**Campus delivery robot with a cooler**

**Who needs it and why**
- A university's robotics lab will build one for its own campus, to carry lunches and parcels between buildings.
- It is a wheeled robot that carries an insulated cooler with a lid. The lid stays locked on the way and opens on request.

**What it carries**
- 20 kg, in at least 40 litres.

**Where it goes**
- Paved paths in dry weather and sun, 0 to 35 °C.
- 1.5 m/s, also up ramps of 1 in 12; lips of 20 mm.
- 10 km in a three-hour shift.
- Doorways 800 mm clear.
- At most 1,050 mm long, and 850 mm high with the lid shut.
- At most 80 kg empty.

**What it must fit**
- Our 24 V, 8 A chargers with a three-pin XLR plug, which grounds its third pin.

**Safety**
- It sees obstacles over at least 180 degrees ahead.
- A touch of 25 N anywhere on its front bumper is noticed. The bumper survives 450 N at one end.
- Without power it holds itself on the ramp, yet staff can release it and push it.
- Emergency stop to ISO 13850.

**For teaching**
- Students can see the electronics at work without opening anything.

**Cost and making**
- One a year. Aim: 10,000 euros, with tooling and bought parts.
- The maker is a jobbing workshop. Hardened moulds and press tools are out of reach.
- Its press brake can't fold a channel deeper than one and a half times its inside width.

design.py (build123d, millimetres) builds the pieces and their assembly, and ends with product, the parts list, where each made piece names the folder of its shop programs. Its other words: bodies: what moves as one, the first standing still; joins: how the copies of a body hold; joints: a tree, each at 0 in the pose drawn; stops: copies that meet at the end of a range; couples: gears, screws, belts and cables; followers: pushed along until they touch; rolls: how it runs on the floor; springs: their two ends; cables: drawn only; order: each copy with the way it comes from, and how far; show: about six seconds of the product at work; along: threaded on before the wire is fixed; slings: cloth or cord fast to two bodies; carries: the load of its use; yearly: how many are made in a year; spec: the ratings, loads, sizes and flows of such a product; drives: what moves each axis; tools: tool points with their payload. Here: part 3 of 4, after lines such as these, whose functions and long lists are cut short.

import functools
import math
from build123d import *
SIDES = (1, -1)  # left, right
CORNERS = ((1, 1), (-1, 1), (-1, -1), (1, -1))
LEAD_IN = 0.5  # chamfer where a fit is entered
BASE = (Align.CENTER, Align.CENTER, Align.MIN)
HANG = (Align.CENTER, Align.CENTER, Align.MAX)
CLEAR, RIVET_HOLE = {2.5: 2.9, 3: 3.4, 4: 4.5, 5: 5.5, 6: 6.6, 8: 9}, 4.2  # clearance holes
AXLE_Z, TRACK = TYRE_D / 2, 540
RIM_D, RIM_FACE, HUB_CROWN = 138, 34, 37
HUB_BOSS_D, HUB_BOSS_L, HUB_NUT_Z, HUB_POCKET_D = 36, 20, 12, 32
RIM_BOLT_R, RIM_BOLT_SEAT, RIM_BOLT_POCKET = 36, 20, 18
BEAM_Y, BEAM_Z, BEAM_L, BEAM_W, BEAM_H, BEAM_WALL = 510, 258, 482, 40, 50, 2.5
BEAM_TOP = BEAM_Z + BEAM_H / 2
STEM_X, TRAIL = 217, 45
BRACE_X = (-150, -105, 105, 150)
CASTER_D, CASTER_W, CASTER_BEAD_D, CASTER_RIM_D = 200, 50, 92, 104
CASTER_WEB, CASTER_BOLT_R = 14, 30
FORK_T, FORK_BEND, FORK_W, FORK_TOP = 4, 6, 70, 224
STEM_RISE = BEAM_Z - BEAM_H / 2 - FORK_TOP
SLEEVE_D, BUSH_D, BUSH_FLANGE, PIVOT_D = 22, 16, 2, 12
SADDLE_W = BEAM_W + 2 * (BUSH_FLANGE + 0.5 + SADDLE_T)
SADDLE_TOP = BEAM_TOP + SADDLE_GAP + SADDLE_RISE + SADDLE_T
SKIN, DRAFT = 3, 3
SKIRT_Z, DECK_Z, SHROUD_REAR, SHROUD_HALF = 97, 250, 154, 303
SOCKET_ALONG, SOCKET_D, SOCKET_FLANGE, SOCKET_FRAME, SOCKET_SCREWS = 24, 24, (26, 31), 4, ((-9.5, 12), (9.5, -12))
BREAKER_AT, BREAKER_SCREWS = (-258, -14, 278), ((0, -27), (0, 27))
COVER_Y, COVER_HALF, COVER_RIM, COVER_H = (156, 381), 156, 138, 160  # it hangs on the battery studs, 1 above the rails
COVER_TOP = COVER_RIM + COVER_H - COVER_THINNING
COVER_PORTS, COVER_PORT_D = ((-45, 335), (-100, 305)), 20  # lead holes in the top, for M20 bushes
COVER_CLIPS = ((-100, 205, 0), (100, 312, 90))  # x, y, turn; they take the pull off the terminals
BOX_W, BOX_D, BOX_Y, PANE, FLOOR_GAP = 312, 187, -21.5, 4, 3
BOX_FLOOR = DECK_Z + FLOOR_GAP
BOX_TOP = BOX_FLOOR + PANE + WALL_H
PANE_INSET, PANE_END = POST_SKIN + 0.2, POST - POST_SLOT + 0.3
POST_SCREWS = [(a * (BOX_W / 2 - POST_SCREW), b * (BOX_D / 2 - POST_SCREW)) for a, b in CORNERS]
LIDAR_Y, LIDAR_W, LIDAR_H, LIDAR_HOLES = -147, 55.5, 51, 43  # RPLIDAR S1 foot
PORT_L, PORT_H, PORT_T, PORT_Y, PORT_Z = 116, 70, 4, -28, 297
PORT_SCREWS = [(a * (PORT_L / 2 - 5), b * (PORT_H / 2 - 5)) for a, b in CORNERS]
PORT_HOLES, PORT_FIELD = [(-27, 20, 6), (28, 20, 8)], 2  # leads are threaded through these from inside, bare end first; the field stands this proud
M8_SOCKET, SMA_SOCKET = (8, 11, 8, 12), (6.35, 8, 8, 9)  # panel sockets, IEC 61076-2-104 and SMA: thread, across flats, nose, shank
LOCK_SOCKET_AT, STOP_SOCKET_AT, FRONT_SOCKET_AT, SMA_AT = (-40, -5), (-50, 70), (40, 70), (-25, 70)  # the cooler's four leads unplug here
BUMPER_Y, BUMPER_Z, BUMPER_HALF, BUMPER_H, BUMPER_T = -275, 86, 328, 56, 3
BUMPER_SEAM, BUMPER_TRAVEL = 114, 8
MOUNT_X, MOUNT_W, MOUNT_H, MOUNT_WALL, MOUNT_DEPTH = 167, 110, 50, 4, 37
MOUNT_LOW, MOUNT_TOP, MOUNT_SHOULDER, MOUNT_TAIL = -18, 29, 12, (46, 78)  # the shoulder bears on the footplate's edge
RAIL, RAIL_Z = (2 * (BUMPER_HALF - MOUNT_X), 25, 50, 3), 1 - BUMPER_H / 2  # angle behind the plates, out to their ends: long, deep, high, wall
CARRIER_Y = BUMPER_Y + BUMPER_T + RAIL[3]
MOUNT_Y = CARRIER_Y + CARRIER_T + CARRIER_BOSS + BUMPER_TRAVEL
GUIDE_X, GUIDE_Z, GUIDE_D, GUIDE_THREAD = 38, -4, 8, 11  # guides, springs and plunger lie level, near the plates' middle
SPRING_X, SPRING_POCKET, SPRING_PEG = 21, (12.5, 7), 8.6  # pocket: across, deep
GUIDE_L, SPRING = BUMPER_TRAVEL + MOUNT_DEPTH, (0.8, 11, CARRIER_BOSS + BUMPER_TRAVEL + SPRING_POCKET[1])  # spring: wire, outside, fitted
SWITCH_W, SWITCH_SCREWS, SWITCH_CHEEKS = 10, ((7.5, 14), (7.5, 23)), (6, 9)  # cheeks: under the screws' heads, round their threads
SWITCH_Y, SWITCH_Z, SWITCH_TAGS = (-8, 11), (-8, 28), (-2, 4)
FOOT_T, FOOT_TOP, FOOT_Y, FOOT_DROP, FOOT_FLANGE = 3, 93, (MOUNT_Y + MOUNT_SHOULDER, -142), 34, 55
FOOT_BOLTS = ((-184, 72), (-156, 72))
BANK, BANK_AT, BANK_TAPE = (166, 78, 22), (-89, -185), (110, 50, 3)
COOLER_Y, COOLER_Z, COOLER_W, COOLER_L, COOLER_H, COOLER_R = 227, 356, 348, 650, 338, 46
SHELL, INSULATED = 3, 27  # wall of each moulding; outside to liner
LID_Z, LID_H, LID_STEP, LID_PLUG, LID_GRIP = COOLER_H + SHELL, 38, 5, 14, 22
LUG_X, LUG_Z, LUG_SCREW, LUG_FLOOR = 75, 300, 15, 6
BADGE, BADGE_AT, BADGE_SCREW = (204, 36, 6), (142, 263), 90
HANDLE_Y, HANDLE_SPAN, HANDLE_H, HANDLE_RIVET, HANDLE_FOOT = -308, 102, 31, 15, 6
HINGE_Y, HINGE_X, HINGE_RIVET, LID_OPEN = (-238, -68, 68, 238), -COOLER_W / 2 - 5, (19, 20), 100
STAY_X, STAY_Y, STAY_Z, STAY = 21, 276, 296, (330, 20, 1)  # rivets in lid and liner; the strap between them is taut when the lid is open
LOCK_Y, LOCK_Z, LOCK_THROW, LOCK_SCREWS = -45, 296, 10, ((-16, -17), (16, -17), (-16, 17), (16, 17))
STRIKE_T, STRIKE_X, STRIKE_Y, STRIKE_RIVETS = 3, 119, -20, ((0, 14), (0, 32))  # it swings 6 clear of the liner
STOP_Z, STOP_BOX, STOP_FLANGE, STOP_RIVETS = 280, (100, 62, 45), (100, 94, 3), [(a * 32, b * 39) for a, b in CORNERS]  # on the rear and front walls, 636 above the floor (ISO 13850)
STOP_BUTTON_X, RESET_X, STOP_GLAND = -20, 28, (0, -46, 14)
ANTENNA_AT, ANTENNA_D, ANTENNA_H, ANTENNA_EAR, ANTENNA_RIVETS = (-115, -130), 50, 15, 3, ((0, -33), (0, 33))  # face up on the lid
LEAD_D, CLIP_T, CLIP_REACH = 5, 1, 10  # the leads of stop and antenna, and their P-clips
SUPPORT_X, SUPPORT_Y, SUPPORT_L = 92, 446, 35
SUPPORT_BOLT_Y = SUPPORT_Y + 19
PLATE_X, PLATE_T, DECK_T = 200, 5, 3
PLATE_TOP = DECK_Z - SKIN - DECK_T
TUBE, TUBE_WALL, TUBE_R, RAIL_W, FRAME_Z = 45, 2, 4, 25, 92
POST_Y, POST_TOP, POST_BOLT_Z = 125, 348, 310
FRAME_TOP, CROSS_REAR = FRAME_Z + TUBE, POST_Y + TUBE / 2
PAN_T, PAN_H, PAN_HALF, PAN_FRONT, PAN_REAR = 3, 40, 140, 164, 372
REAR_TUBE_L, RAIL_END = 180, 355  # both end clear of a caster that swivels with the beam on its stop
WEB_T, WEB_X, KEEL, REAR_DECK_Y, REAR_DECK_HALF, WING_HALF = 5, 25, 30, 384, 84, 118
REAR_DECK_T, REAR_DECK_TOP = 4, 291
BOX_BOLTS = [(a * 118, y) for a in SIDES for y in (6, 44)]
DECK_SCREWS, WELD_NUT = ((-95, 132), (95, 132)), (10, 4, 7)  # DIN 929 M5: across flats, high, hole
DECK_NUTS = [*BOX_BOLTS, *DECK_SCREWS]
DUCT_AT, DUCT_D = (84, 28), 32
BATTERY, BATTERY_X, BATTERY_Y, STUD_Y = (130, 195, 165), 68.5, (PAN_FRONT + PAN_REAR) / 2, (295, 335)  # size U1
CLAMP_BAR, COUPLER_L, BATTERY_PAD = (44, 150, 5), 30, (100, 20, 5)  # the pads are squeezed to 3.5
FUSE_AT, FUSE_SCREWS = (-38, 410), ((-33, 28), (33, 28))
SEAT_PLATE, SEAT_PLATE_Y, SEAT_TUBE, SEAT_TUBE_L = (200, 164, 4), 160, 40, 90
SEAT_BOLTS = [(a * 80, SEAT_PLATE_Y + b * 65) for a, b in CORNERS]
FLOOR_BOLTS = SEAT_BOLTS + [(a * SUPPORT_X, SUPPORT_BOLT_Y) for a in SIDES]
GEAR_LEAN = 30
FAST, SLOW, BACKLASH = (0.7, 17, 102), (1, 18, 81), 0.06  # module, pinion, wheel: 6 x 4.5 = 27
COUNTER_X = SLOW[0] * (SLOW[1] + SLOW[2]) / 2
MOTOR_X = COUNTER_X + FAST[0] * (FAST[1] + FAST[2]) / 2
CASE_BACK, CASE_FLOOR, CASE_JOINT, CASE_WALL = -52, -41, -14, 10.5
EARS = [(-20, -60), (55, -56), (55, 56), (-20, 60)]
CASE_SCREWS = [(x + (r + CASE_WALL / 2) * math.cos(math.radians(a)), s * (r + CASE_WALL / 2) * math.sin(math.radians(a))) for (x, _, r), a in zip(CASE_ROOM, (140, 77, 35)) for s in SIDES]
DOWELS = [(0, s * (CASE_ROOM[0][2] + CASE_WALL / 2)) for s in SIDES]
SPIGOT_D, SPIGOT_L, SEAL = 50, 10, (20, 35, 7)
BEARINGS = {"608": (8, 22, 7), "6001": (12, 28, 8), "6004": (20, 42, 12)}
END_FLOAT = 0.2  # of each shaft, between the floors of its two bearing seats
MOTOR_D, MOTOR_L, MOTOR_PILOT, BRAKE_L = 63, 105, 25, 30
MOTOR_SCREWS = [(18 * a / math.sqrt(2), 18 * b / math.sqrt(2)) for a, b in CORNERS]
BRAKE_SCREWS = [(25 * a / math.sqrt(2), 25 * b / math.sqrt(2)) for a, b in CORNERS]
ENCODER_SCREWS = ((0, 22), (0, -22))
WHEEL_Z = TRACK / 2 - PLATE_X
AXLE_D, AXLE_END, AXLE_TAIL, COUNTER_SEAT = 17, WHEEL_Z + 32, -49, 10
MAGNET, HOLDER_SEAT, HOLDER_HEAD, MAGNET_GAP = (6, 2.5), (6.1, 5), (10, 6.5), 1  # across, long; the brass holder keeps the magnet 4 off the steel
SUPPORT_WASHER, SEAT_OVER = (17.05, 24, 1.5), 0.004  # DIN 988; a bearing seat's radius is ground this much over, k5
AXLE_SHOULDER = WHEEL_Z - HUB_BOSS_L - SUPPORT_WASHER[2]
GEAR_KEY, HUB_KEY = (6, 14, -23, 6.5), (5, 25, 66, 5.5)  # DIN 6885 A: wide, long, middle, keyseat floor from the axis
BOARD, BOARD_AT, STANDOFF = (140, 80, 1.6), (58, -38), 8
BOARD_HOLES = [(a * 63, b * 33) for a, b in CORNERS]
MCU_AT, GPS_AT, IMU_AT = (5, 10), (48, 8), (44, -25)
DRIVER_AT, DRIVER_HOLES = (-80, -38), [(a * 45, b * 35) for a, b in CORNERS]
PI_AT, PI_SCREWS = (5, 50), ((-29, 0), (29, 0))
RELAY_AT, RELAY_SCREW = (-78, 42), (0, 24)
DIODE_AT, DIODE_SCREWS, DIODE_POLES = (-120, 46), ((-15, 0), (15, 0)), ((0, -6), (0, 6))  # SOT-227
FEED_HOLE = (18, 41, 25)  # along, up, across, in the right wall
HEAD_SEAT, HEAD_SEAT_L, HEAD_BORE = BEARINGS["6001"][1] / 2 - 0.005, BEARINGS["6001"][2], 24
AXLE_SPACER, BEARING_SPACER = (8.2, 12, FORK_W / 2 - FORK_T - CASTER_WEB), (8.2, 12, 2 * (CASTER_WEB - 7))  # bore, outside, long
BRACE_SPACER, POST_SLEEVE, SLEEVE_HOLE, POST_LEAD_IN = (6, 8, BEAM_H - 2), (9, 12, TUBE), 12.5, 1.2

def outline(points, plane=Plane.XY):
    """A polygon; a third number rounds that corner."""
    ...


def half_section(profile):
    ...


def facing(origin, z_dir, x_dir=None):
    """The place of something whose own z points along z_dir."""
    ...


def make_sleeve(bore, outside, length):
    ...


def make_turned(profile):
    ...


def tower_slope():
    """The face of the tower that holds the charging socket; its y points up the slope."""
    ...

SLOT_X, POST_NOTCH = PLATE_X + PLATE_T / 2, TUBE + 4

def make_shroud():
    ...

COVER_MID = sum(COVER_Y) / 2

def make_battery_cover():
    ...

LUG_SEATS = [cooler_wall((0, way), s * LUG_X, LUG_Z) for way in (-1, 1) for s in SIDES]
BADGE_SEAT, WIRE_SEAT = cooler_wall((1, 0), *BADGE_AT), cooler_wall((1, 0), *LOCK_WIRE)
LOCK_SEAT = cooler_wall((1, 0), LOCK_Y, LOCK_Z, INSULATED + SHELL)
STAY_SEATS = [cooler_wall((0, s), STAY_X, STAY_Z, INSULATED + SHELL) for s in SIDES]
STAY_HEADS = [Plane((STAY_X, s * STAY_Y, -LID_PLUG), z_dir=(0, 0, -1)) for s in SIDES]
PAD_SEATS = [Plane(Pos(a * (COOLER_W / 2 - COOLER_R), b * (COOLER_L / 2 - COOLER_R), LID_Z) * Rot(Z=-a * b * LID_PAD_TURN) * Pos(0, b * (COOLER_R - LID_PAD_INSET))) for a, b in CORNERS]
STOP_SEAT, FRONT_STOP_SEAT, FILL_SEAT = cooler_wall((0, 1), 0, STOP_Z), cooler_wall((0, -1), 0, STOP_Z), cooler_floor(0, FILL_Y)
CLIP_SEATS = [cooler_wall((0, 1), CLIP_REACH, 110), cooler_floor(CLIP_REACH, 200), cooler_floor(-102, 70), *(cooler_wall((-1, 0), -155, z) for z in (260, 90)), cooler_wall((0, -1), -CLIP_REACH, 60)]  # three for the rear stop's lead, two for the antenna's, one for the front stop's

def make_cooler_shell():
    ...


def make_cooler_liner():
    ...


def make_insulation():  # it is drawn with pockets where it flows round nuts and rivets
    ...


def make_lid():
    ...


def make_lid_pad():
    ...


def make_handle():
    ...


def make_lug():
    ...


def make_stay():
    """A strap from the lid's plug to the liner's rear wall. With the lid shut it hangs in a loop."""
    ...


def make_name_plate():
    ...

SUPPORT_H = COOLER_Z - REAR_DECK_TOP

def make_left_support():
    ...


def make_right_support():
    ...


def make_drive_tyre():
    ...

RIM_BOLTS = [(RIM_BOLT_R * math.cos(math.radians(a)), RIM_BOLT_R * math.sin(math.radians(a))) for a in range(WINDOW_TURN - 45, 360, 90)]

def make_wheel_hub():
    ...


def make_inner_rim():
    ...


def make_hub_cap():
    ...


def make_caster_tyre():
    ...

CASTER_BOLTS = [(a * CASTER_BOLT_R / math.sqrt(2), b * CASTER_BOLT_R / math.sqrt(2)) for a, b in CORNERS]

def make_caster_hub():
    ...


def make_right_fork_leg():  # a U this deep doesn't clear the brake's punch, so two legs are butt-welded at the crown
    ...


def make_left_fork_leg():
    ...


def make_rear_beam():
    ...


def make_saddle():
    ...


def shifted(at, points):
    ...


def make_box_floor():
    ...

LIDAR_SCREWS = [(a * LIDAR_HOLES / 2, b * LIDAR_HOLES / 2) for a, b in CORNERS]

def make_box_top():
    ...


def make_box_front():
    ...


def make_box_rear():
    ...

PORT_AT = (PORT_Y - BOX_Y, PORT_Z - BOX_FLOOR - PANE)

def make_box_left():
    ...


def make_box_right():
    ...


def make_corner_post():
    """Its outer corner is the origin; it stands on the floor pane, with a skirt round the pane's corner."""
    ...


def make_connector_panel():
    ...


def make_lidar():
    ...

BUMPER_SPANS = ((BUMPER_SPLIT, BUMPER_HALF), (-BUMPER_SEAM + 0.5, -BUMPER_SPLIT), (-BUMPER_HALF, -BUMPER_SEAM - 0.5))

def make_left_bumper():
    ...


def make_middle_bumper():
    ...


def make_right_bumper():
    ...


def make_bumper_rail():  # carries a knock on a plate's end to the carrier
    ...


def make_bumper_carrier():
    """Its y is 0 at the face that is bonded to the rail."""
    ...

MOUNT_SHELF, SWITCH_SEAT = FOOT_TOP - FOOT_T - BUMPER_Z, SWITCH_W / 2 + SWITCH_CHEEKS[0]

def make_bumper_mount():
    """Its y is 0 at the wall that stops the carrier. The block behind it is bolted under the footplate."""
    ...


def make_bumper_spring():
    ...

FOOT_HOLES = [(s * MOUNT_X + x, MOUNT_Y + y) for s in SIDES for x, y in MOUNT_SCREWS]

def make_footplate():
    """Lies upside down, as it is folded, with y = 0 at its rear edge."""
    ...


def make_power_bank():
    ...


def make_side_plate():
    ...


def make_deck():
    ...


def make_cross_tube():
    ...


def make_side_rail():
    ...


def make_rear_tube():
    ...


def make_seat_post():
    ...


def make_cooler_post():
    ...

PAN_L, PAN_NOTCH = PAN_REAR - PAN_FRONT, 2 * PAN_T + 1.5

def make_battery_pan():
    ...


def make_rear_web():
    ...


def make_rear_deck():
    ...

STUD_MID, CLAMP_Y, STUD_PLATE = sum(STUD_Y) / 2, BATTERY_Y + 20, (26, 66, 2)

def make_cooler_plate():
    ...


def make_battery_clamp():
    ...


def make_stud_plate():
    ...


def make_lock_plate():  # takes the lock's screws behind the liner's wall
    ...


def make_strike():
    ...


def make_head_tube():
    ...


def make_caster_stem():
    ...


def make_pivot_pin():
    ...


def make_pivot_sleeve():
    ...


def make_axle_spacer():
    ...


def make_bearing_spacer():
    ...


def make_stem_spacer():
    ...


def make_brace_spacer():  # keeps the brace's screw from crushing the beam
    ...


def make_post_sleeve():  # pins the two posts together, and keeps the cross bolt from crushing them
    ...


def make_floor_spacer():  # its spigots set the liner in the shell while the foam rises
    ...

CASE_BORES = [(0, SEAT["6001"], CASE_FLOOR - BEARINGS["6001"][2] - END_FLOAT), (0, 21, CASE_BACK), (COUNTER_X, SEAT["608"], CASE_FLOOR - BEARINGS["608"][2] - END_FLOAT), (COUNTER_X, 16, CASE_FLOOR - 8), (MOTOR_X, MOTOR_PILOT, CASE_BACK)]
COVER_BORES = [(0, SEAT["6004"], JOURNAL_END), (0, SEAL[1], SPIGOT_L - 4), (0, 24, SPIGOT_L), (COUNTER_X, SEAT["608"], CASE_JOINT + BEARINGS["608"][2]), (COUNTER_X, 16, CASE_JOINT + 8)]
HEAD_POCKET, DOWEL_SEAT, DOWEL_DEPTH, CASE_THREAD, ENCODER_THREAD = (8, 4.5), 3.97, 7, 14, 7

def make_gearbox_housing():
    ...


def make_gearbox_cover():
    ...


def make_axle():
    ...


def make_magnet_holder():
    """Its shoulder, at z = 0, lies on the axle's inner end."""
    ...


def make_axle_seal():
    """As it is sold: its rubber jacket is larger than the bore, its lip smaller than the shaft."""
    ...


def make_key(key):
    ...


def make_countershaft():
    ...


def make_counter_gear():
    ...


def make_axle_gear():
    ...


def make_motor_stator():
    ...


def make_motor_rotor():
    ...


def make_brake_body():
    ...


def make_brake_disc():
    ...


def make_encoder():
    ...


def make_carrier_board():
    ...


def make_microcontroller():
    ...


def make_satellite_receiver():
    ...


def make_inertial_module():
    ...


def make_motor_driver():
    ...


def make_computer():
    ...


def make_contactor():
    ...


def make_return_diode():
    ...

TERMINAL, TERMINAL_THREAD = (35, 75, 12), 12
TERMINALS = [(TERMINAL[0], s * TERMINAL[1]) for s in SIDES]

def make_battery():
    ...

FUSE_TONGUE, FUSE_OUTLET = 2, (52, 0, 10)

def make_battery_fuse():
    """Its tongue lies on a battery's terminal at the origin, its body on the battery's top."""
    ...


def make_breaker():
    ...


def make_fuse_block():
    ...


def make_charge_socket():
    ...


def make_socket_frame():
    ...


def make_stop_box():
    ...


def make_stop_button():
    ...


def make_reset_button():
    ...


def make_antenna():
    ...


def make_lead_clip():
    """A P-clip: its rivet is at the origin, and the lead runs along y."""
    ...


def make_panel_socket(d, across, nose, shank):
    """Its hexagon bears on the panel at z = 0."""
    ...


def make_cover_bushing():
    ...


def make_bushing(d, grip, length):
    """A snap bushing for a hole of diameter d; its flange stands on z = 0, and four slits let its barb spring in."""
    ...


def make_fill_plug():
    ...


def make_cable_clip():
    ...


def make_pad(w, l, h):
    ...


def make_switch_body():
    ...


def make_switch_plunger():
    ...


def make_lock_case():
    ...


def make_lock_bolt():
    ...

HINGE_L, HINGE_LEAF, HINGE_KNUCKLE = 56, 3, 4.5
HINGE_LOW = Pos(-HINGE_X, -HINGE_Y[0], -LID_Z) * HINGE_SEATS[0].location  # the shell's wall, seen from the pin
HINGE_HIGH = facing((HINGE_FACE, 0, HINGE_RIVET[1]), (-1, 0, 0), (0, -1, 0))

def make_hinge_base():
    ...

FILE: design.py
def make_hinge_leaf():
    with BuildPart() as leaf:
        with Locations(HINGE_HIGH):
            with Locations((0, -2)):
                Box(HINGE_L, 24, HINGE_LEAF, align=BASE)
            with Locations(*((s * HINGE_RIVET[0], 0) for s in SIDES)):
                Hole(RIVET_HOLE / 2)
        extrude(outline([(2, 0), (4.4, 0), (4.4, 8), (2, 8)], Plane.XZ), 7.9, both=True)
        Cylinder(HINGE_KNUCKLE, 15.8, rotation=(90, 0, 0))
        Cylinder(2.5, HINGE_L, rotation=(90, 0, 0), mode=Mode.SUBTRACT)
    return leaf.part


def make_corner_brace():
    with BuildPart() as brace:
        extrude(outline([(-8, 0), (12, 0, 3), (12, 21), (10, 21), (10, 2, 1), (-8, 2)], Plane.YZ), 7.5, both=True)
        with Locations((0, 0), Plane.XZ * Pos(0, 14)):
            Hole(CLEAR[5] / 2)
    return brace.part


# ---- Standard parts

CAP = {4: (7, 4, 3), 6: (10, 6, 5), 8: (13, 8, 6)}  # ISO 4762: head across, head high, key
BUTTON = {5: (9.5, 2.75, 3), 6: (10.5, 3.3, 4)}  # ISO 7380
PAN = {2.5: (5, 2.1), 2.9: (5.5, 2.4), 3: (5.6, 2.4), 4: (8, 3.1)}  # ISO 7045 and tapping screws
HEXAGON = {3: (5.5, 2.4, 4), 4: (7, 3.2, 5), 5: (8, 4.7, 6.2), 6: (10, 5.2, 7), 8: (13, 6.8, 9.2), 12: (18, 10.8, 14.4)}  # across flats, nut high, locknut high
WASHER = {4: (4.3, 9, 0.8), 5: (5.3, 10, 1), 8: (8.4, 16, 1.6), 12: (13, 24, 2.5)}  # ISO 7089


def hexagon(across, z=0):
    with BuildSketch(Plane.XY.offset(z)) as sketch:
        RegularPolygon(across / 2, 6, major_radius=False)
    return sketch.sketch


@functools.cache
def socket_screw(d, length, head, shoulder=None):
    across, high, key = head
    crown = [(across / 2, high - 0.4), (across / 2 - 0.4, high)] if high > 0.4 * across else [(across / 2, 0.4), (0.38 * across, 0.7 * high), (0.22 * across, high)]
    neck = [(d / 2, -shoulder[1]), (shoulder[0] / 2, -shoulder[1]), (shoulder[0] / 2, 0)] if shoulder else [(d / 2, 0)]
    with BuildPart() as screw:
        revolve(half_section([(0, -length), (d / 2 - 0.5, -length), (d / 2, 0.5 - length), *neck, (across / 2, 0), *crown, (0, high)]), Axis.Z)
        extrude(hexagon(key, high), -0.55 * high, mode=Mode.SUBTRACT)
    return screw.part


def cap_screw(d, length):
    return socket_screw(d, length, CAP[d])


def button_screw(d, length):
    return socket_screw(d, length, BUTTON[d])


@functools.cache
def pan_screw(d, length, tapping=False):
    across, high = PAN[d]
    point = (0.1 * d, 0.8 * d) if tapping else (d / 2 - 0.35, 0.35)
    with BuildPart() as screw:
        revolve(half_section([(0, -length), (point[0], -length), (d / 2, point[1] - length), (d / 2, 0), (across / 2, 0), (across / 2, 0.5 * high), (0.3 * across, high), (0, high)]), Axis.Z)
        with Locations((0, 0, high)):
            Box(0.5 * across, 0.7, high, mode=Mode.SUBTRACT)
            Box(0.7, 0.5 * across, high, mode=Mode.SUBTRACT)
    return screw.part


@functools.cache
def hex_bolt(d, length):
    with BuildPart() as bolt:
        extrude(hexagon(HEXAGON[d][0]), {6: 4, 8: 5.3}[d])
        Cylinder(d / 2, length, align=HANG)
    return bolt.part


@functools.cache
def hex_sleeve(d, across, high, collar=0):
    with BuildPart() as nut:
        extrude(hexagon(across), high)
        if collar:
            Cylinder(0.45 * across, collar, align=BASE)
        Hole(d / 2)
    return nut.part


def locknut(d):
    return hex_sleeve(d, *HEXAGON[d])


def make_weld_nut():
    with BuildPart() as piece:
        extrude(hexagon(WELD_NUT[0]), WELD_NUT[1])
        Cylinder(WELD_NUT[2] / 2 - 0.1, 0.7, align=HANG)
        Hole(2.5)
    return piece.part


ring = functools.cache(make_sleeve)


def washer(d):
    return ring(*WASHER[d])


@functools.cache
def insert(d, length):
    return make_turned([(d / 2, 0), (d / 2 + 0.5, 0), (d / 2 + 0.5, -length), (d / 2, -length)])


@functools.cache
def blind_rivet(grip):
    """A 4 mm tri-fold rivet as set: its legs spread the load over soft plastic."""
    return make_turned([(0, 1.4), (2.5, 1.2), (4, 0.4), (4, 0), (2, 0), (2, -grip), (6, -grip), (5.5, -grip - 1.2), (2, -grip - 2), (2, -grip - 5), (0, -grip - 5)])


@functools.cache
def rod(d, z0, z1):
    return make_turned([(0, z0), (d / 2 - 0.2, z0), (d / 2, z0 + 0.2), (d / 2, z1 - 0.2), (d / 2 - 0.2, z1), (0, z1)])


def inner_ring(name):
    bore, outside, wide = BEARINGS[name]
    return ring(bore, bore + 0.32 * (outside - bore), wide)


@functools.cache
def outer_ring(name):
    bore, outside, wide = BEARINGS[name]
    shield, race = (bore + 0.32 * (outside - bore)) / 2 + 0.05, outside / 2 - 0.11 * (outside - bore)
    return make_turned([(shield, 0.3), (race, 0.3), (race, 0), (outside / 2, 0), (outside / 2, wide), (race, wide), (race, wide - 0.3), (shield, wide - 0.3)])


# ---- Places. Copies of a left and right pair are numbered left first.

FLIP, OVER = Rot(180, 0, 0), Rot(0, 180, 0)
DRIVES = [facing((s * PLATE_X, 0, AXLE_Z), (s, 0, 0), Vector(0, 0, 1).rotate(Axis.X, GEAR_LEAN)) for s in SIDES]
COUNTERS = [d * Pos(COUNTER_X, 0) for d in DRIVES]
MOTORS = [d * Pos(MOTOR_X, 0, CASE_BACK) for d in DRIVES]
TAILS = [m * Pos(0, 0, -MOTOR_L) for m in MOTORS]
BRAKES = [t * Rot(Z=-90 * s) for t, s in zip(TAILS, SIDES)]  # the hand releases end side by side in the tower's window
WHEELS = [d * Pos(0, 0, WHEEL_Z) for d in DRIVES]
STEMS = [Pos(s * STEM_X, BEAM_Y, FORK_TOP) for s in SIDES]
CASTERS = [facing((s * STEM_X, BEAM_Y + TRAIL, CASTER_D / 2), (s, 0, 0), (0, 1, 0)) for s in SIDES]
CASTER_HALVES = [c * turn for c in CASTERS for turn in (Rot(), FLIP)]
STEM_BEARINGS = [s * Pos(0, 0, STEM_RISE + z) for s in STEMS for z in (0, BEAM_H - HEAD_SEAT_L)]
PIVOT = facing((0, BEAM_Y + SADDLE_W / 2, BEAM_Z), (0, -1, 0), (1, 0, 0))
BRACES = [Pos(x, BEAM_Y, BEAM_TOP) for x in BRACE_X]
FOOT_SEATS = [facing((s * PLATE_X, y, z), (s, 0, 0), (0, 1, 0)) for s in SIDES for y, z in FOOT_BOLTS]
MOUNTS = [Pos(s * MOUNT_X, MOUNT_Y, BUMPER_Z) for s in SIDES]
GUIDES = [m * facing((s * GUIDE_X, -BUMPER_TRAVEL, GUIDE_Z), (0, 1, 0), (1, 0, 0)) for m in MOUNTS for s in SIDES]
SPRING_SEATS = [m * facing((s * SPRING_X, SPRING_POCKET[1] - SPRING[2], GUIDE_Z), (0, 1, 0), (1, 0, 0)) for m in MOUNTS for s in SIDES]
BUMPER_PLATES = [facing((sum(span) / 2, BUMPER_Y + BUMPER_T, BUMPER_Z), (0, -1, 0), (1, 0, 0)) for span in BUMPER_SPANS]
BATTERY_Z = FRAME_Z + PAN_T
BATTERIES = [Pos(s * BATTERY_X, BATTERY_Y, BATTERY_Z) * Rot(Z=90 - 90 * s) for s in SIDES]
POSTS = [b * Pos(x, y, BATTERY[2] + TERMINAL[2]) for b in BATTERIES for x, y in TERMINALS]  # minus, the two ends of the link, plus
LINK_FUSE = POSTS[1] * Rot(Z=180)
PADS = [facing((x, BATTERY_Y + y, FRAME_Z + PAN_H / 2), way, (-way[1], way[0], 0)) for s in SIDES
        for x, y, way in ((s * (PAN_HALF - PAN_T), 0, (-s, 0, 0)), *((s * BATTERY_X, t * (PAN_L / 2 - PAN_T), (0, -t, 0)) for t in SIDES))]
STUDS, STUD_L = [Pos(0, y) for y in STUD_Y], 230
FLOOR, FLOOR_TOP, TOP = Pos(0, BOX_Y, BOX_FLOOR), Pos(0, BOX_Y, BOX_FLOOR + PANE), Pos(0, BOX_Y, BOX_TOP)
WALLS = [facing((a * (BOX_W / 2 - PANE_INSET - PANE), BOX_Y + b * (BOX_D / 2 - PANE_INSET - PANE), BOX_FLOOR + PANE), (a, b, 0), (-b, a, 0)) for a, b in ((0, -1), (0, 1), (1, 0), (-1, 0))]
PORT = WALLS[2] * Pos(*PORT_AT, PANE)
LOCK_SOCKET, STOP_SOCKET, FRONT_SOCKET, ANTENNA_SOCKET = PORT * Pos(*LOCK_SOCKET_AT, PORT_T + PORT_FIELD), *(WALLS[3] * Pos(*at, PANE) for at in (STOP_SOCKET_AT, FRONT_SOCKET_AT, SMA_AT))
STANDOFFS = shifted(BOARD_AT, BOARD_HOLES) + shifted(DRIVER_AT, DRIVER_HOLES)
CARRIER, DRIVER = FLOOR_TOP * Pos(*BOARD_AT, STANDOFF), FLOOR_TOP * Pos(*DRIVER_AT, STANDOFF)
MCU, GPS, IMU = (CARRIER * Pos(*at, BOARD[2]) for at in (MCU_AT, GPS_AT, IMU_AT))
COMPUTER, RELAY, DIODE = (FLOOR_TOP * Pos(*at) for at in (PI_AT, RELAY_AT, DIODE_AT))
LIDAR, TIE = Pos(0, LIDAR_Y, BOX_TOP + PANE), TOP * Pos(124, -72, PANE)
BREAKER, FUSES, SOCKET = Pos(*BREAKER_AT), Pos(*FUSE_AT, REAR_DECK_TOP), tower_slope().location
COOLER = Pos(0, COOLER_Y, COOLER_Z)
LID = COOLER * Pos(0, 0, LID_Z)
LOCK, STRIKE = COOLER * LOCK_SEAT.location, LID * Pos(STRIKE_X, STRIKE_Y, -LID_PLUG) * OVER
HINGES, LUGS = [LID * Pos(HINGE_X, y) for y in HINGE_Y], [COOLER * seat.location for seat in LUG_SEATS]
STOP, FRONT_STOP, ANTENNA, CLIPS = COOLER * STOP_SEAT.location, COOLER * FRONT_STOP_SEAT.location, LID * Pos(*ANTENNA_AT, LID_H), [COOLER * seat.location for seat in CLIP_SEATS]
STAY_RIVETS = [*(COOLER * seat.location * FLIP for seat in STAY_SEATS), *(LID * seat.location for seat in STAY_HEADS)]
SUPPORT_BOLTS = [Pos(s * SUPPORT_X, SUPPORT_BOLT_Y, REAR_DECK_TOP) for s in SIDES]
CROSS_BOLT = facing((0, POST_Y, POST_BOLT_Z), (1, 0, 0), (0, 1, 0))
WIDE_WASHER = (6.4, 30, 1.5)

if __name__ == "__main__":
    side_plate, side_rail, rear_web, weld_nut = make_side_plate(), make_side_rail(), make_rear_web(), make_weld_nut()
    housing, case_cover, axle, axle_gear, countershaft, counter_gear = make_gearbox_housing(), make_gearbox_cover(), make_axle(), make_axle_gear(), make_countershaft(), make_counter_gear()
    stator, rotor, brake_body, brake_disc, encoder = make_motor_stator(), make_motor_rotor(), make_brake_body(), make_brake_disc(), make_encoder()
    gear_key, hub_key, tyre, hub, rim, cap = make_key(GEAR_KEY), make_key(HUB_KEY), make_drive_tyre(), make_wheel_hub(), make_inner_rim(), make_hub_cap()
    seal, left_leg, right_leg = make_axle_seal(), make_left_fork_leg(), make_right_fork_leg()
    head_tube, stem, caster_tyre, caster_hub, brace = make_head_tube(), make_caster_stem(), make_caster_tyre(), make_caster_hub(), make_corner_brace()
    axle_spacer, bearing_spacer, stem_spacer, brace_spacer, floor_spacer = make_axle_spacer(), make_bearing_spacer(), make_stem_spacer(), make_brace_spacer(), make_floor_spacer()
    bush = make_turned([(PIVOT_D / 2 + 0.01, BUSH_FLANGE), (SLEEVE_D / 2, BUSH_FLANGE), (SLEEVE_D / 2, 0), (BUSH_D / 2 + 0.02, 0), (BUSH_D / 2 + 0.02, LEAD_IN - 13), (BUSH_D / 2 - LEAD_IN, -13), (PIVOT_D / 2 + 0.01, -13)])
    mount, carrier, rail, spring, switch, plunger = make_bumper_mount(), make_bumper_carrier(), make_bumper_rail(), make_bumper_spring(), make_switch_body(), make_switch_plunger()
    battery, grommet, post, lug, clip = make_battery(), make_cover_bushing(), make_corner_post(), make_lug(), make_cable_clip()
    hinge_base, hinge_leaf, stay, battery_pad = make_hinge_base(), make_hinge_leaf(), make_stay(), make_pad(*BATTERY_PAD)
    holder, lead_clip, lid_pad, m8_socket = make_magnet_holder(), make_lead_clip(), make_lid_pad(), make_panel_socket(*M8_SOCKET)
    assembly = Compound(children=[
        facing((-PLATE_X, POST_Y, FRAME_Z + TUBE / 2), (0, 0, 1), (1, 0, 0)) * make_cross_tube(),  # Cross tube-1
        *[facing((s * SLOT_X - PLATE_T / 2, 0, 0), (1, 0, 0), (0, 1, 0)) * side_plate for s in SIDES],  # Side plate
        facing((0, POST_Y, FRAME_TOP), (1, 0, 0), (0, 0, 1)) * make_seat_post(),  # Seat post-1
        Pos(0, 0, PLATE_TOP) * make_deck(),  # Deck-1
        *[Pos(x, y, PLATE_TOP) * FLIP * weld_nut for x, y in DECK_NUTS],  # Weld nut
        *[facing((s * (PAN_HALF + RAIL_W / 2), CROSS_REAR, FRAME_Z + TUBE / 2), (0, 0, 1), (0, 1, 0)) * side_rail for s in SIDES],  # Side rail
        Pos(0, BATTERY_Y, FRAME_Z) * make_battery_pan(),  # Battery pan-1
        Pos(-REAR_TUBE_L / 2, PAN_REAR + RAIL_W / 2, FRAME_Z + TUBE / 2) * make_rear_tube(),  # Rear tube-1
        *[facing((s * WEB_X - WEB_T / 2, 0, 0), (1, 0, 0), (0, 1, 0)) * rear_web for s in SIDES],  # Rear web
        Pos(0, 0, REAR_DECK_TOP - REAR_DECK_T) * make_rear_deck(),  # Rear deck-1
        Pos(0, BEAM_Y, SADDLE_TOP) * OVER * make_saddle(),  # Saddle-1

        *[d * housing for d in DRIVES],  # Gearbox housing
        *[d * case_cover for d in DRIVES],  # Gearbox cover
        *[d * Pos(x, y, CASE_JOINT - 6) * rod(4, 0, 12) for d in DRIVES for x, y in DOWELS],  # Dowel
        *[d * Pos(x, y, -HEAD_POCKET[1]) * cap_screw(4, 20) for d in DRIVES for x, y in CASE_SCREWS],  # Gearbox screw
        *[d * Pos(x, y, PLATE_T) * washer(8) for d in DRIVES for x, y in EARS],  # Gearbox washer
        *[d * Pos(x, y, PLATE_T + WASHER[8][2]) * hex_bolt(8, 20) for d in DRIVES for x, y in EARS],  # Gearbox bolt
        *[m * stator for m in MOTORS],  # Motor stator
        *[m * rotor for m in MOTORS],  # Motor rotor
        *[m * Pos(x, y, CASE_FLOOR - CASE_BACK - HEAD_POCKET[1]) * cap_screw(4, 16) for m in MOTORS for x, y in MOTOR_SCREWS],  # Motor screw
        *[b * brake_body for b in BRAKES],  # Brake body
        *[t * brake_disc for t in TAILS],  # Brake disc
        *[b * Pos(x, y, 5 - BRAKE_L) * FLIP * cap_screw(4, 35) for b in BRAKES for x, y in BRAKE_SCREWS],  # Brake screw
        *[d * Pos(0, 0, CASE_BACK) * encoder for d in DRIVES],  # Encoder
        *[d * Pos(x, y, CASE_BACK - 3) * FLIP * pan_screw(3, 8) for d in DRIVES for x, y in ENCODER_SCREWS],  # Encoder screw
        *[d * Pos(0, 0, AXLE_TAIL) * holder for d in DRIVES],  # Magnet holder
        *[d * Pos(0, 0, AXLE_TAIL - HOLDER_HEAD[1]) * rod(MAGNET[0], 0, MAGNET[1]) for d in DRIVES],  # Encoder magnet
        *[c * Rot(Z=180 / SLOW[1]) * countershaft for c in COUNTERS],  # Countershaft
        *[c * counter_gear for c in COUNTERS],  # Counter gear
        *[c * Pos(0, 0, z) * inner_ring("608") for c in COUNTERS for z in (CASE_BORES[2][2] + END_FLOAT, CASE_JOINT)],  # Counter bearing inner
        *[c * Pos(0, 0, z) * outer_ring("608") for c in COUNTERS for z in (CASE_BORES[2][2] + END_FLOAT, CASE_JOINT)],  # Counter bearing outer
        *[d * axle for d in DRIVES],  # Axle
        *[d * axle_gear for d in DRIVES],  # Axle gear
        *[d * gear_key for d in DRIVES],  # Gear key
        *[d * Pos(0, 0, AXLE_TAIL) * inner_ring("6001") for d in DRIVES],  # Tail bearing inner
        *[d * Pos(0, 0, AXLE_TAIL) * outer_ring("6001") for d in DRIVES],  # Tail bearing outer
        *[d * Pos(0, 0, CASE_JOINT) * inner_ring("6004") for d in DRIVES],  # Axle bearing inner
        *[d * Pos(0, 0, CASE_JOINT) * outer_ring("6004") for d in DRIVES],  # Axle bearing outer
        *[d * Pos(0, 0, COVER_BORES[1][2] - SEAL[2]) * seal for d in DRIVES],  # Axle seal

        *[d * Pos(0, 0, AXLE_SHOULDER) * ring(*SUPPORT_WASHER) for d in DRIVES],  # Support washer
        *[d * hub_key for d in DRIVES],  # Hub key
        *[w * tyre for w in WHEELS],  # Drive tyre
        *[w * hub for w in WHEELS],  # Wheel hub
        *[w * FLIP * rim for w in WHEELS],  # Inner rim
        *[w * Pos(x, y, RIM_BOLT_SEAT) * cap_screw(8, 35) for w in WHEELS for x, y in RIM_BOLTS],  # Rim bolt
        *[w * Pos(0, 0, HUB_NUT_Z) * washer(12) for w in WHEELS],  # Axle washer
        *[w * Pos(0, 0, HUB_NUT_Z + WASHER[12][2]) * locknut(12) for w in WHEELS],  # Axle nut
        *[w * Pos(0, 0, HUB_CROWN) * cap for w in WHEELS],  # Hub cap

        Pos(0, BEAM_Y, BEAM_Z) * make_rear_beam(),  # Rear beam-1
        *[s * Pos(0, 0, STEM_RISE) * head_tube for s in STEMS],  # Head tube
        PIVOT * Pos(0, 0, (SADDLE_W - BEAM_W) / 2) * make_pivot_sleeve(),  # Pivot sleeve-1
        *[facing((0, BEAM_Y + s * BEAM_W / 2, BEAM_Z), (0, s, 0), (1, 0, 0)) * bush for s in SIDES],  # Pivot bush
        PIVOT * make_pivot_pin(),  # Pivot pin-1
        PIVOT * Pos(0, 0, SADDLE_W) * washer(8),  # Pivot washer-1
        PIVOT * Pos(0, 0, SADDLE_W + WASHER[8][2]) * locknut(8),  # Pivot nut-1
        *[b * brace for b in BRACES],  # Corner brace
        *[b * Pos(0, 0, -BEAM_WALL) * FLIP * brace_spacer for b in BRACES],  # Brace spacer
        *[b * Pos(0, 0, -BEAM_WALL - BRACE_SPACER[2]) * FLIP * button_screw(5, 60) for b in BRACES],  # Brace screw
        *[b * Pos(0, 0, 2) * locknut(5) for b in BRACES],  # Brace nut
        *[s * OVER * left_leg for s in STEMS],  # Left fork leg
        *[s * OVER * right_leg for s in STEMS],  # Right fork leg
        *[s * stem for s in STEMS],  # Caster stem
        *[b * inner_ring("6001") for b in STEM_BEARINGS],  # Stem bearing inner
        *[b * outer_ring("6001") for b in STEM_BEARINGS],  # Stem bearing outer
        *[s * Pos(0, 0, STEM_RISE + HEAD_SEAT_L) * stem_spacer for s in STEMS],  # Stem spacer
        *[s * Pos(0, 0, STEM_RISE + BEAM_H) * ring(12.1, 18, 1) for s in STEMS],  # Stem shim
        *[s * Pos(0, 0, STEM_RISE + BEAM_H + 1) * washer(12) for s in STEMS],  # Stem washer
        *[s * Pos(0, 0, STEM_RISE + BEAM_H + 1 + WASHER[12][2]) * locknut(12) for s in STEMS],  # Stem nut
        *[c * caster_tyre for c in CASTERS],  # Caster tyre
        *[h * caster_hub for h in CASTER_HALVES],  # Caster hub
        *[c * Pos(x, y, CASTER_WEB) * button_screw(5, 35) for c in CASTERS for x, y in CASTER_BOLTS],  # Caster hub screw
        *[c * Pos(x, y, -CASTER_WEB) * FLIP * locknut(5) for c in CASTERS for x, y in CASTER_BOLTS],  # Caster hub nut
        *[h * Pos(0, 0, BEARING_SPACER[2] / 2) * inner_ring("608") for h in CASTER_HALVES],  # Caster bearing inner
        *[h * Pos(0, 0, BEARING_SPACER[2] / 2) * outer_ring("608") for h in CASTER_HALVES],  # Caster bearing outer
        *[c * Pos(0, 0, -BEARING_SPACER[2] / 2) * bearing_spacer for c in CASTERS],  # Bearing spacer
        *[h * Pos(0, 0, CASTER_WEB) * axle_spacer for h in CASTER_HALVES],  # Axle spacer
        *[c * Pos(0, 0, FORK_W / 2) * hex_bolt(8, 80) for c in CASTERS],  # Caster bolt
        *[c * Pos(0, 0, -FORK_W / 2) * FLIP * locknut(8) for c in CASTERS],  # Caster nut

        *[at * battery_pad for at in PADS],  # Battery pad
        *[b * battery for b in BATTERIES],  # Battery
        LINK_FUSE * make_battery_fuse(),  # Battery fuse-1
        *[at * Pos(0, 0, FUSE_TONGUE * (k == 1)) * hex_bolt(6, 10) for k, at in enumerate(POSTS)],  # Terminal bolt
        *[s * Pos(0, 0, FRAME_Z - 8 + STUD_L) * rod(6, -STUD_L, 0) for s in STUDS],  # Battery stud
        *[s * Pos(0, 0, FRAME_Z) * FLIP * locknut(6) for s in STUDS],  # Pan nut
        Pos(0, CLAMP_Y, BATTERY_Z + BATTERY[2]) * make_battery_clamp(),  # Battery clamp-1
        *[s * Pos(0, 0, BATTERY_Z + BATTERY[2] + CLAMP_BAR[2]) * hex_sleeve(6, 10, COUPLER_L) for s in STUDS],  # Coupling nut
        Pos(0, COVER_MID, COVER_RIM) * make_battery_cover(),  # Battery cover-1
        *[Pos(x, y, COVER_TOP) * grommet for x, y in COVER_PORTS],  # Cover bushing
        *[Pos(x, y, COVER_RIM + COVER_H - SKIN) * FLIP * hex_sleeve(COVER_PORT_D, 24, 5) for x, y in COVER_PORTS],  # Bushing nut
        *[Pos(x, y, COVER_TOP) * Rot(Z=turn) * clip for x, y, turn in COVER_CLIPS],  # Cable clip
        Pos(0, STUD_MID, COVER_TOP) * make_stud_plate(),  # Stud plate-1
        *[s * Pos(0, 0, COVER_TOP + STUD_PLATE[2]) * locknut(6) for s in STUDS],  # Cover nut
        FUSES * make_fuse_block(),  # Fuse block-1
        *[FUSES * Pos(x, y, 3) * pan_screw(4, 8) for x, y in FUSE_SCREWS],  # Fuse block screw

        Pos() * make_shroud(),  # Shroud-1
        *[Pos(x, y, DECK_Z) * washer(5) for x, y in DECK_SCREWS],  # Shroud washer
        *[Pos(x, y, DECK_Z + WASHER[5][2]) * button_screw(5, 12) for x, y in DECK_SCREWS],  # Shroud screw
        SOCKET * make_charge_socket(),  # Charge socket-1
        *[SOCKET * Pos(x, y, 2) * pan_screw(3, 10) for x, y in SOCKET_SCREWS],  # Socket screw
        SOCKET * Pos(0, 0, -SKIN - SOCKET_FRAME) * make_socket_frame(),  # Socket frame-1
        BREAKER * make_breaker(),  # Breaker-1
        *[BREAKER * Pos(x, y, 9) * pan_screw(4, 20) for x, y in BREAKER_SCREWS],  # Breaker screw
        *[BREAKER * Pos(x, y, -SKIN) * FLIP * locknut(4) for x, y in BREAKER_SCREWS],  # Breaker nut

        Pos(0, FOOT_Y[1], FOOT_TOP) * OVER * make_footplate(),  # Footplate-1
        *[f * Pos(0, 0, -FOOT_T) * FLIP * hex_bolt(8, 25) for f in FOOT_SEATS],  # Footplate bolt
        *[f * Pos(0, 0, PLATE_T) * locknut(8) for f in FOOT_SEATS],  # Footplate nut
        Pos(*BANK_AT, FOOT_TOP) * make_pad(*BANK_TAPE),  # Mounting tape-1
        Pos(*BANK_AT, FOOT_TOP + BANK_TAPE[2]) * make_power_bank(),  # Power bank-1
        *[m * mount for m in MOUNTS],  # Bumper mount
        *[Pos(x, y, FOOT_TOP) * button_screw(5, 35) for x, y in FOOT_HOLES],  # Mount screw
        *[Pos(x, y, BUMPER_Z + MOUNT_LOW) * FLIP * washer(5) for x, y in FOOT_HOLES],  # Mount washer
        *[Pos(x, y, BUMPER_Z + MOUNT_LOW - WASHER[5][2]) * FLIP * locknut(5) for x, y in FOOT_HOLES],  # Mount nut
        *[m * switch for m in MOUNTS],  # Bumper switch
        *[m * facing((0, SWITCH_Y[0], GUIDE_Z), (0, 1, 0), (1, 0, 0)) * plunger for m in MOUNTS],  # Switch plunger
        *[m * facing((SWITCH_SEAT, y, z), (1, 0, 0), (0, 1, 0)) * pan_screw(2.9, 25, True) for m in MOUNTS for y, z in SWITCH_SCREWS],  # Switch screw
        *[m * Pos(0, CARRIER_Y - MOUNT_Y) * carrier for m in MOUNTS],  # Bumper carrier
        *[m * Pos(0, CARRIER_Y - RAIL[3] - MOUNT_Y, RAIL_Z) * rail for m in MOUNTS],  # Bumper rail
        *[g * insert(6, 10) for g in GUIDES],  # Carrier insert
        *[g * Pos(0, 0, GUIDE_L) * socket_screw(6, GUIDE_L + GUIDE_THREAD, (13, 5.5, 4), (GUIDE_D, GUIDE_L)) for g in GUIDES],  # Guide screw
        *[at * spring for at in SPRING_SEATS],  # Bumper spring
        BUMPER_PLATES[0] * make_left_bumper(),  # Left bumper-1
        BUMPER_PLATES[1] * make_middle_bumper(),  # Middle bumper-1
        BUMPER_PLATES[2] * make_right_bumper(),  # Right bumper-1

        FLOOR * make_box_floor(),  # Box floor-1
        *[Pos(x, y, DECK_Z) * ring(5.3, 14, FLOOR_GAP) for x, y in BOX_BOLTS],  # Box spacer
        *[Pos(x, y, BOX_FLOOR + PANE) * washer(5) for x, y in BOX_BOLTS],  # Box washer
        *[Pos(x, y, BOX_FLOOR + PANE + WASHER[5][2]) * button_screw(5, 20) for x, y in BOX_BOLTS],  # Box bolt
        Pos(*DUCT_AT, BOX_FLOOR + PANE) * make_bushing(DUCT_D, PANE, BOX_FLOOR + PANE - PLATE_TOP + 1),  # Duct bushing-1
        *[FLOOR_TOP * Pos(a * BOX_W / 2, b * BOX_D / 2) * Rot(Z=180 + 90 * k) * post for k, (a, b) in enumerate(CORNERS)],  # Corner post
        *[end * Pos(x, y) * turn * insert(3, 5) for end, turn in ((FLOOR_TOP, FLIP), (TOP, Rot())) for x, y in POST_SCREWS],  # Post insert
        *[FLOOR * Pos(x, y) * FLIP * pan_screw(3, 8) for x, y in POST_SCREWS + STANDOFFS + shifted(PI_AT, PI_SCREWS)],  # Floor screw
        *[TOP * Pos(x, y, PANE) * pan_screw(3, 8) for x, y in POST_SCREWS],  # Top screw
        WALLS[0] * make_box_front(),  # Box front-1
        WALLS[1] * make_box_rear(),  # Box rear-1
        WALLS[2] * make_box_left(),  # Box left-1
        WALLS[3] * make_box_right(),  # Box right-1
        WALLS[3] * Pos(*FEED_HOLE[:2], PANE) * make_bushing(FEED_HOLE[2], PANE, 8),  # Feed bushing-1
        LOCK_SOCKET * m8_socket,  # Lock socket-1
        STOP_SOCKET * m8_socket,  # Stop socket-1
        FRONT_SOCKET * m8_socket,  # Front stop socket-1
        *[at * Pos(0, 0, -wall) * FLIP * hex_sleeve(*M8_SOCKET[:2], 3) for at, wall in ((LOCK_SOCKET, PORT_T + PORT_FIELD), (STOP_SOCKET, PANE), (FRONT_SOCKET, PANE))],  # Socket nut
        ANTENNA_SOCKET * make_panel_socket(*SMA_SOCKET),  # Antenna socket-1
        ANTENNA_SOCKET * Pos(0, 0, -PANE) * FLIP * hex_sleeve(*SMA_SOCKET[:2], 2.5),  # Antenna socket nut-1
        TOP * make_box_top(),  # Box top-1
        PORT * make_connector_panel(),  # Connector panel-1
        *[PORT * Pos(x, y, PORT_T) * pan_screw(3, 14) for x, y in PORT_SCREWS],  # Panel screw
        *[PORT * Pos(x, y, -PANE) * FLIP * locknut(3) for x, y in PORT_SCREWS],  # Panel nut
        *[FLOOR_TOP * Pos(x, y) * hex_sleeve(3, 5.5, STANDOFF) for x, y in STANDOFFS],  # Standoff
        *[FLOOR_TOP * Pos(x, y, STANDOFF + BOARD[2]) * pan_screw(3, 5) for x, y in STANDOFFS],  # Board screw
        CARRIER * make_carrier_board(),  # Carrier board-1
        MCU * make_microcontroller(),  # Microcontroller-1
        GPS * make_satellite_receiver(),  # Satellite receiver-1
        IMU * make_inertial_module(),  # Inertial module-1
        DRIVER * make_motor_driver(),  # Motor driver-1
        COMPUTER * make_computer(),  # Computer-1
        RELAY * make_contactor(),  # Contactor-1
        RELAY * Pos(*RELAY_SCREW, -PANE) * FLIP * pan_screw(3, 12),  # Contactor screw-1
        RELAY * Pos(*RELAY_SCREW, 2) * locknut(3),  # Contactor nut-1
        DIODE * make_return_diode(),  # Return diode-1
        *[DIODE * Pos(x, y, -PANE) * FLIP * pan_screw(3, 12) for x, y in DIODE_SCREWS],  # Diode screw
        *[DIODE * Pos(x, y, 2) * locknut(3) for x, y in DIODE_SCREWS],  # Diode nut
        LIDAR * make_lidar(),  # Lidar-1
        *[LIDAR * Pos(x, y, -PANE) * FLIP * pan_screw(2.5, 8) for x, y in LIDAR_SCREWS],  # Lidar screw
        TIE * make_pad(20, 20, 3),  # Tie mount-1

        facing((0, POST_Y, COOLER_Z - SEAT_PLATE[2]), (1, 0, 0), (0, 0, -1)) * make_cooler_post(),  # Cooler post-1
        Pos(0, SEAT_PLATE_Y, COOLER_Z - SEAT_PLATE[2]) * make_cooler_plate(),  # Cooler plate-1
        CROSS_BOLT * Pos(0, 0, -TUBE / 2) * make_post_sleeve(),  # Post sleeve-1
        *[CROSS_BOLT * turn * Pos(0, 0, TUBE / 2) * washer(8) for turn in (Rot(), FLIP)],  # Post washer
        CROSS_BOLT * Pos(0, 0, TUBE / 2 + WASHER[8][2]) * hex_bolt(8, 60),  # Post bolt-1
        CROSS_BOLT * FLIP * Pos(0, 0, TUBE / 2 + WASHER[8][2]) * locknut(8),  # Post nut-1
        Pos(SUPPORT_X, SUPPORT_Y, REAR_DECK_TOP) * make_left_support(),  # Left support-1
        Pos(-SUPPORT_X, SUPPORT_Y, REAR_DECK_TOP) * make_right_support(),  # Right support-1
        *[b * end * insert(6, 10) for b in SUPPORT_BOLTS for end in (FLIP, Pos(0, 0, SUPPORT_H))],  # Support insert
        *[b * Pos(0, 0, -REAR_DECK_T) * FLIP * button_screw(6, 16) for b in SUPPORT_BOLTS],  # Support screw
        COOLER * make_cooler_shell(),  # Cooler shell-1
        COOLER * make_cooler_liner(),  # Cooler liner-1
        COOLER * make_insulation(),  # Insulation-1
        COOLER * FILL_SEAT.location * make_fill_plug(),  # Fill plug-1
        *[Pos(x, y, COOLER_Z + SHELL) * floor_spacer for x, y in FLOOR_BOLTS],  # Floor spacer
        *[Pos(x, y, COOLER_Z + INSULATED + SHELL) * ring(*WIDE_WASHER) for x, y in FLOOR_BOLTS],  # Cooler washer
        *[Pos(x, y, COOLER_Z + INSULATED + SHELL + WIDE_WASHER[2]) * hex_bolt(6, 45) for x, y in FLOOR_BOLTS],  # Cooler bolt
        *[Pos(x, y, COOLER_Z - SEAT_PLATE[2]) * FLIP * locknut(6) for x, y in SEAT_BOLTS],  # Cooler nut
        *[at * lug for at in LUGS],  # Lug
        *[at * Pos(0, LUG_SCREW, LUG_FLOOR) * pan_screw(4, 16) for at in LUGS],  # Lug screw
        *[at * Pos(0, LUG_SCREW, -SHELL) * FLIP * washer(4) for at in LUGS],  # Lug washer
        *[at * Pos(0, LUG_SCREW, -SHELL - WASHER[4][2]) * FLIP * locknut(4) for at in LUGS],  # Lug nut
        COOLER * BADGE_SEAT.location * make_name_plate(),  # Name plate-1
        *[COOLER * BADGE_SEAT.location * Pos(s * BADGE_SCREW, 0) * FLIP * insert(3, 4) for s in SIDES],  # Name plate insert
        *[COOLER * BADGE_SEAT.location * Pos(s * BADGE_SCREW, 0, -SHELL) * FLIP * pan_screw(3, 6) for s in SIDES],  # Name plate screw
        LOCK * make_lock_case(),  # Lock case-1
        LOCK * make_lock_bolt(),  # Lock bolt-1
        *[LOCK * Pos(x, y, -2) * FLIP * pan_screw(3, 10) for x, y in LOCK_SCREWS],  # Lock screw
        LOCK * Pos(0, 0, SHELL) * make_lock_plate(),  # Lock plate-1
        STOP * make_stop_box(),  # Stop box-1
        STOP * Pos(STOP_BUTTON_X, 0, STOP_BOX[2]) * make_stop_button(),  # Stop button-1
        STOP * Pos(RESET_X, 0, STOP_BOX[2]) * make_reset_button(),  # Reset button-1
        FRONT_STOP * make_stop_box(),  # Front stop box-1
        FRONT_STOP * Pos(0, 0, STOP_BOX[2]) * make_stop_button(),  # Front stop button-1
        *[at * Pos(x, y, STOP_FLANGE[2]) * blind_rivet(STOP_FLANGE[2] + SHELL) for at in (STOP, FRONT_STOP) for x, y in STOP_RIVETS],  # Stop box rivet
        *[at * lead_clip for at in CLIPS],  # Lead clip
        *[at * Pos(0, 0, CLIP_T) * blind_rivet(CLIP_T + SHELL) for at in CLIPS],  # Clip rivet
        *[COOLER * seat.location * lid_pad for seat in PAD_SEATS],  # Lid pad
        LID * make_lid(),  # Lid-1
        ANTENNA * make_antenna(),  # Antenna-1
        *[ANTENNA * Pos(x, y, ANTENNA_EAR) * blind_rivet(ANTENNA_EAR + SHELL) for x, y in ANTENNA_RIVETS],  # Antenna rivet
        LID * Pos(0, HANDLE_Y, LID_H) * make_handle(),  # Handle-1
        *[LID * Pos(s * HANDLE_SPAN / 2, HANDLE_Y + HANDLE_RIVET, LID_H + HANDLE_FOOT) * blind_rivet(HANDLE_FOOT + SHELL) for s in SIDES],  # Handle rivet
        STRIKE * make_strike(),  # Strike-1
        *[STRIKE * Pos(x, y, STRIKE_T) * blind_rivet(STRIKE_T + SHELL) for x, y in STRIKE_RIVETS],  # Strike rivet
        *[h * hinge_base for h in HINGES],  # Hinge base
        *[h * hinge_leaf for h in HINGES],  # Hinge leaf
        *[h * seat * Pos(s * HINGE_RIVET[0], 0, HINGE_LEAF) * blind_rivet(HINGE_LEAF + SHELL) for seat in (HINGE_LOW, HINGE_HIGH) for h in HINGES for s in SIDES],  # Hinge rivet
        *[COOLER * Pos(STAY_X, 0) * Rot(Z=turn) * stay for turn in (0, 180)],  # Stay
        *[at * Pos(0, 0, STAY[2]) * blind_rivet(STAY[2] + SHELL) for at in STAY_RIVETS],  # Stay rivet
    ])


# ---- The product

def made(name, material, finish, **more):
    return {name: {"folder": name.lower().replace(" ", "_"), "material": material, "finish": finish, **more}}


def bought(what, *names, **more):
    return {name: {"bought": what, **more} for name in names}


def thread(d, pitch, z0, z1, male=False, at=(0, 0)):
    return {"male": male, "d": d, "pitch": pitch, "from": [*at, z0], "to": [*at, z1]}


def copies(name, first, last=None):
    return [f"{name}-{n}" for n in range(first, (last or first) + 1)]


def of_side(k, **counts):
    """The copies of the left (0) or right (1) side; an underscore stands for a space."""
    return [c for name, n in counts.items() for c in copies(name.replace("_", " "), k * n + 1, (k + 1) * n)]


def put(names, way=None, travel=0, **more):
    return {"put": [names] if isinstance(names, str) else names, **({"from": list(way), "travel": travel} if way else {}), **more}


def bearing(name, n):
    return [f"{name} bearing inner-{n}", f"{name} bearing outer-{n}"]


def point(place, x=0, y=0, z=0):
    return [round(v, 2) for v in (place * Pos(x, y, z)).position]


def cable(d, colour, *points, on_lid=0):
    """Points along a cable's way; three more numbers fix its direction there. The first on_lid of them move with the lid."""
    legs = [(Vector(*b[:3]) - Vector(*a[:3])).normalized() for a, b in zip(points, points[1:])]
    ways = [Vector(*p[3:]) if p[3:] else (before + after).normalized() for p, before, after in zip(points, legs[:1] + legs, legs + legs[-1:])]
    return {"d": d, "finish": f"{colour} rubber", "through": [["lid" if k < on_lid else "frame", list(p[:3]), [round(v, 3) for v in way]] for k, (p, way) in enumerate(zip(points, ways))]}


UP, DOWN, FRONT, REAR, LEFT, RIGHT = (0, 0, 1), (0, 0, -1), (0, -1, 0), (0, 1, 0), (1, 0, 0), (-1, 0, 0)
HANDS = ("left", "right")
STEEL, BLACK = "mild steel S235", "black paint"

PIECES = {}
for name in ("Cross tube", "Side plate", "Seat post", "Side rail", "Battery pan", "Rear tube", "Rear web", "Saddle", "Rear beam", "Head tube", "Pivot sleeve", "Deck", "Footplate", "Battery clamp", "Cooler post", "Cooler plate"):
    PIECES |= made(name, STEEL, BLACK)
for name in ("Box floor", "Box top", "Box front", "Box rear", "Box left", "Box right"):
    PIECES |= made(name, "acrylic", "clear")
for name in ("Left bumper", "Middle bumper", "Right bumper", "Bumper mount", "Bumper carrier"):
    PIECES |= made(name, "ASA", "white plastic")
for name in ("Corner post", "Connector panel", "Lug"):
    PIECES |= made(name, "PETG", "white plastic")
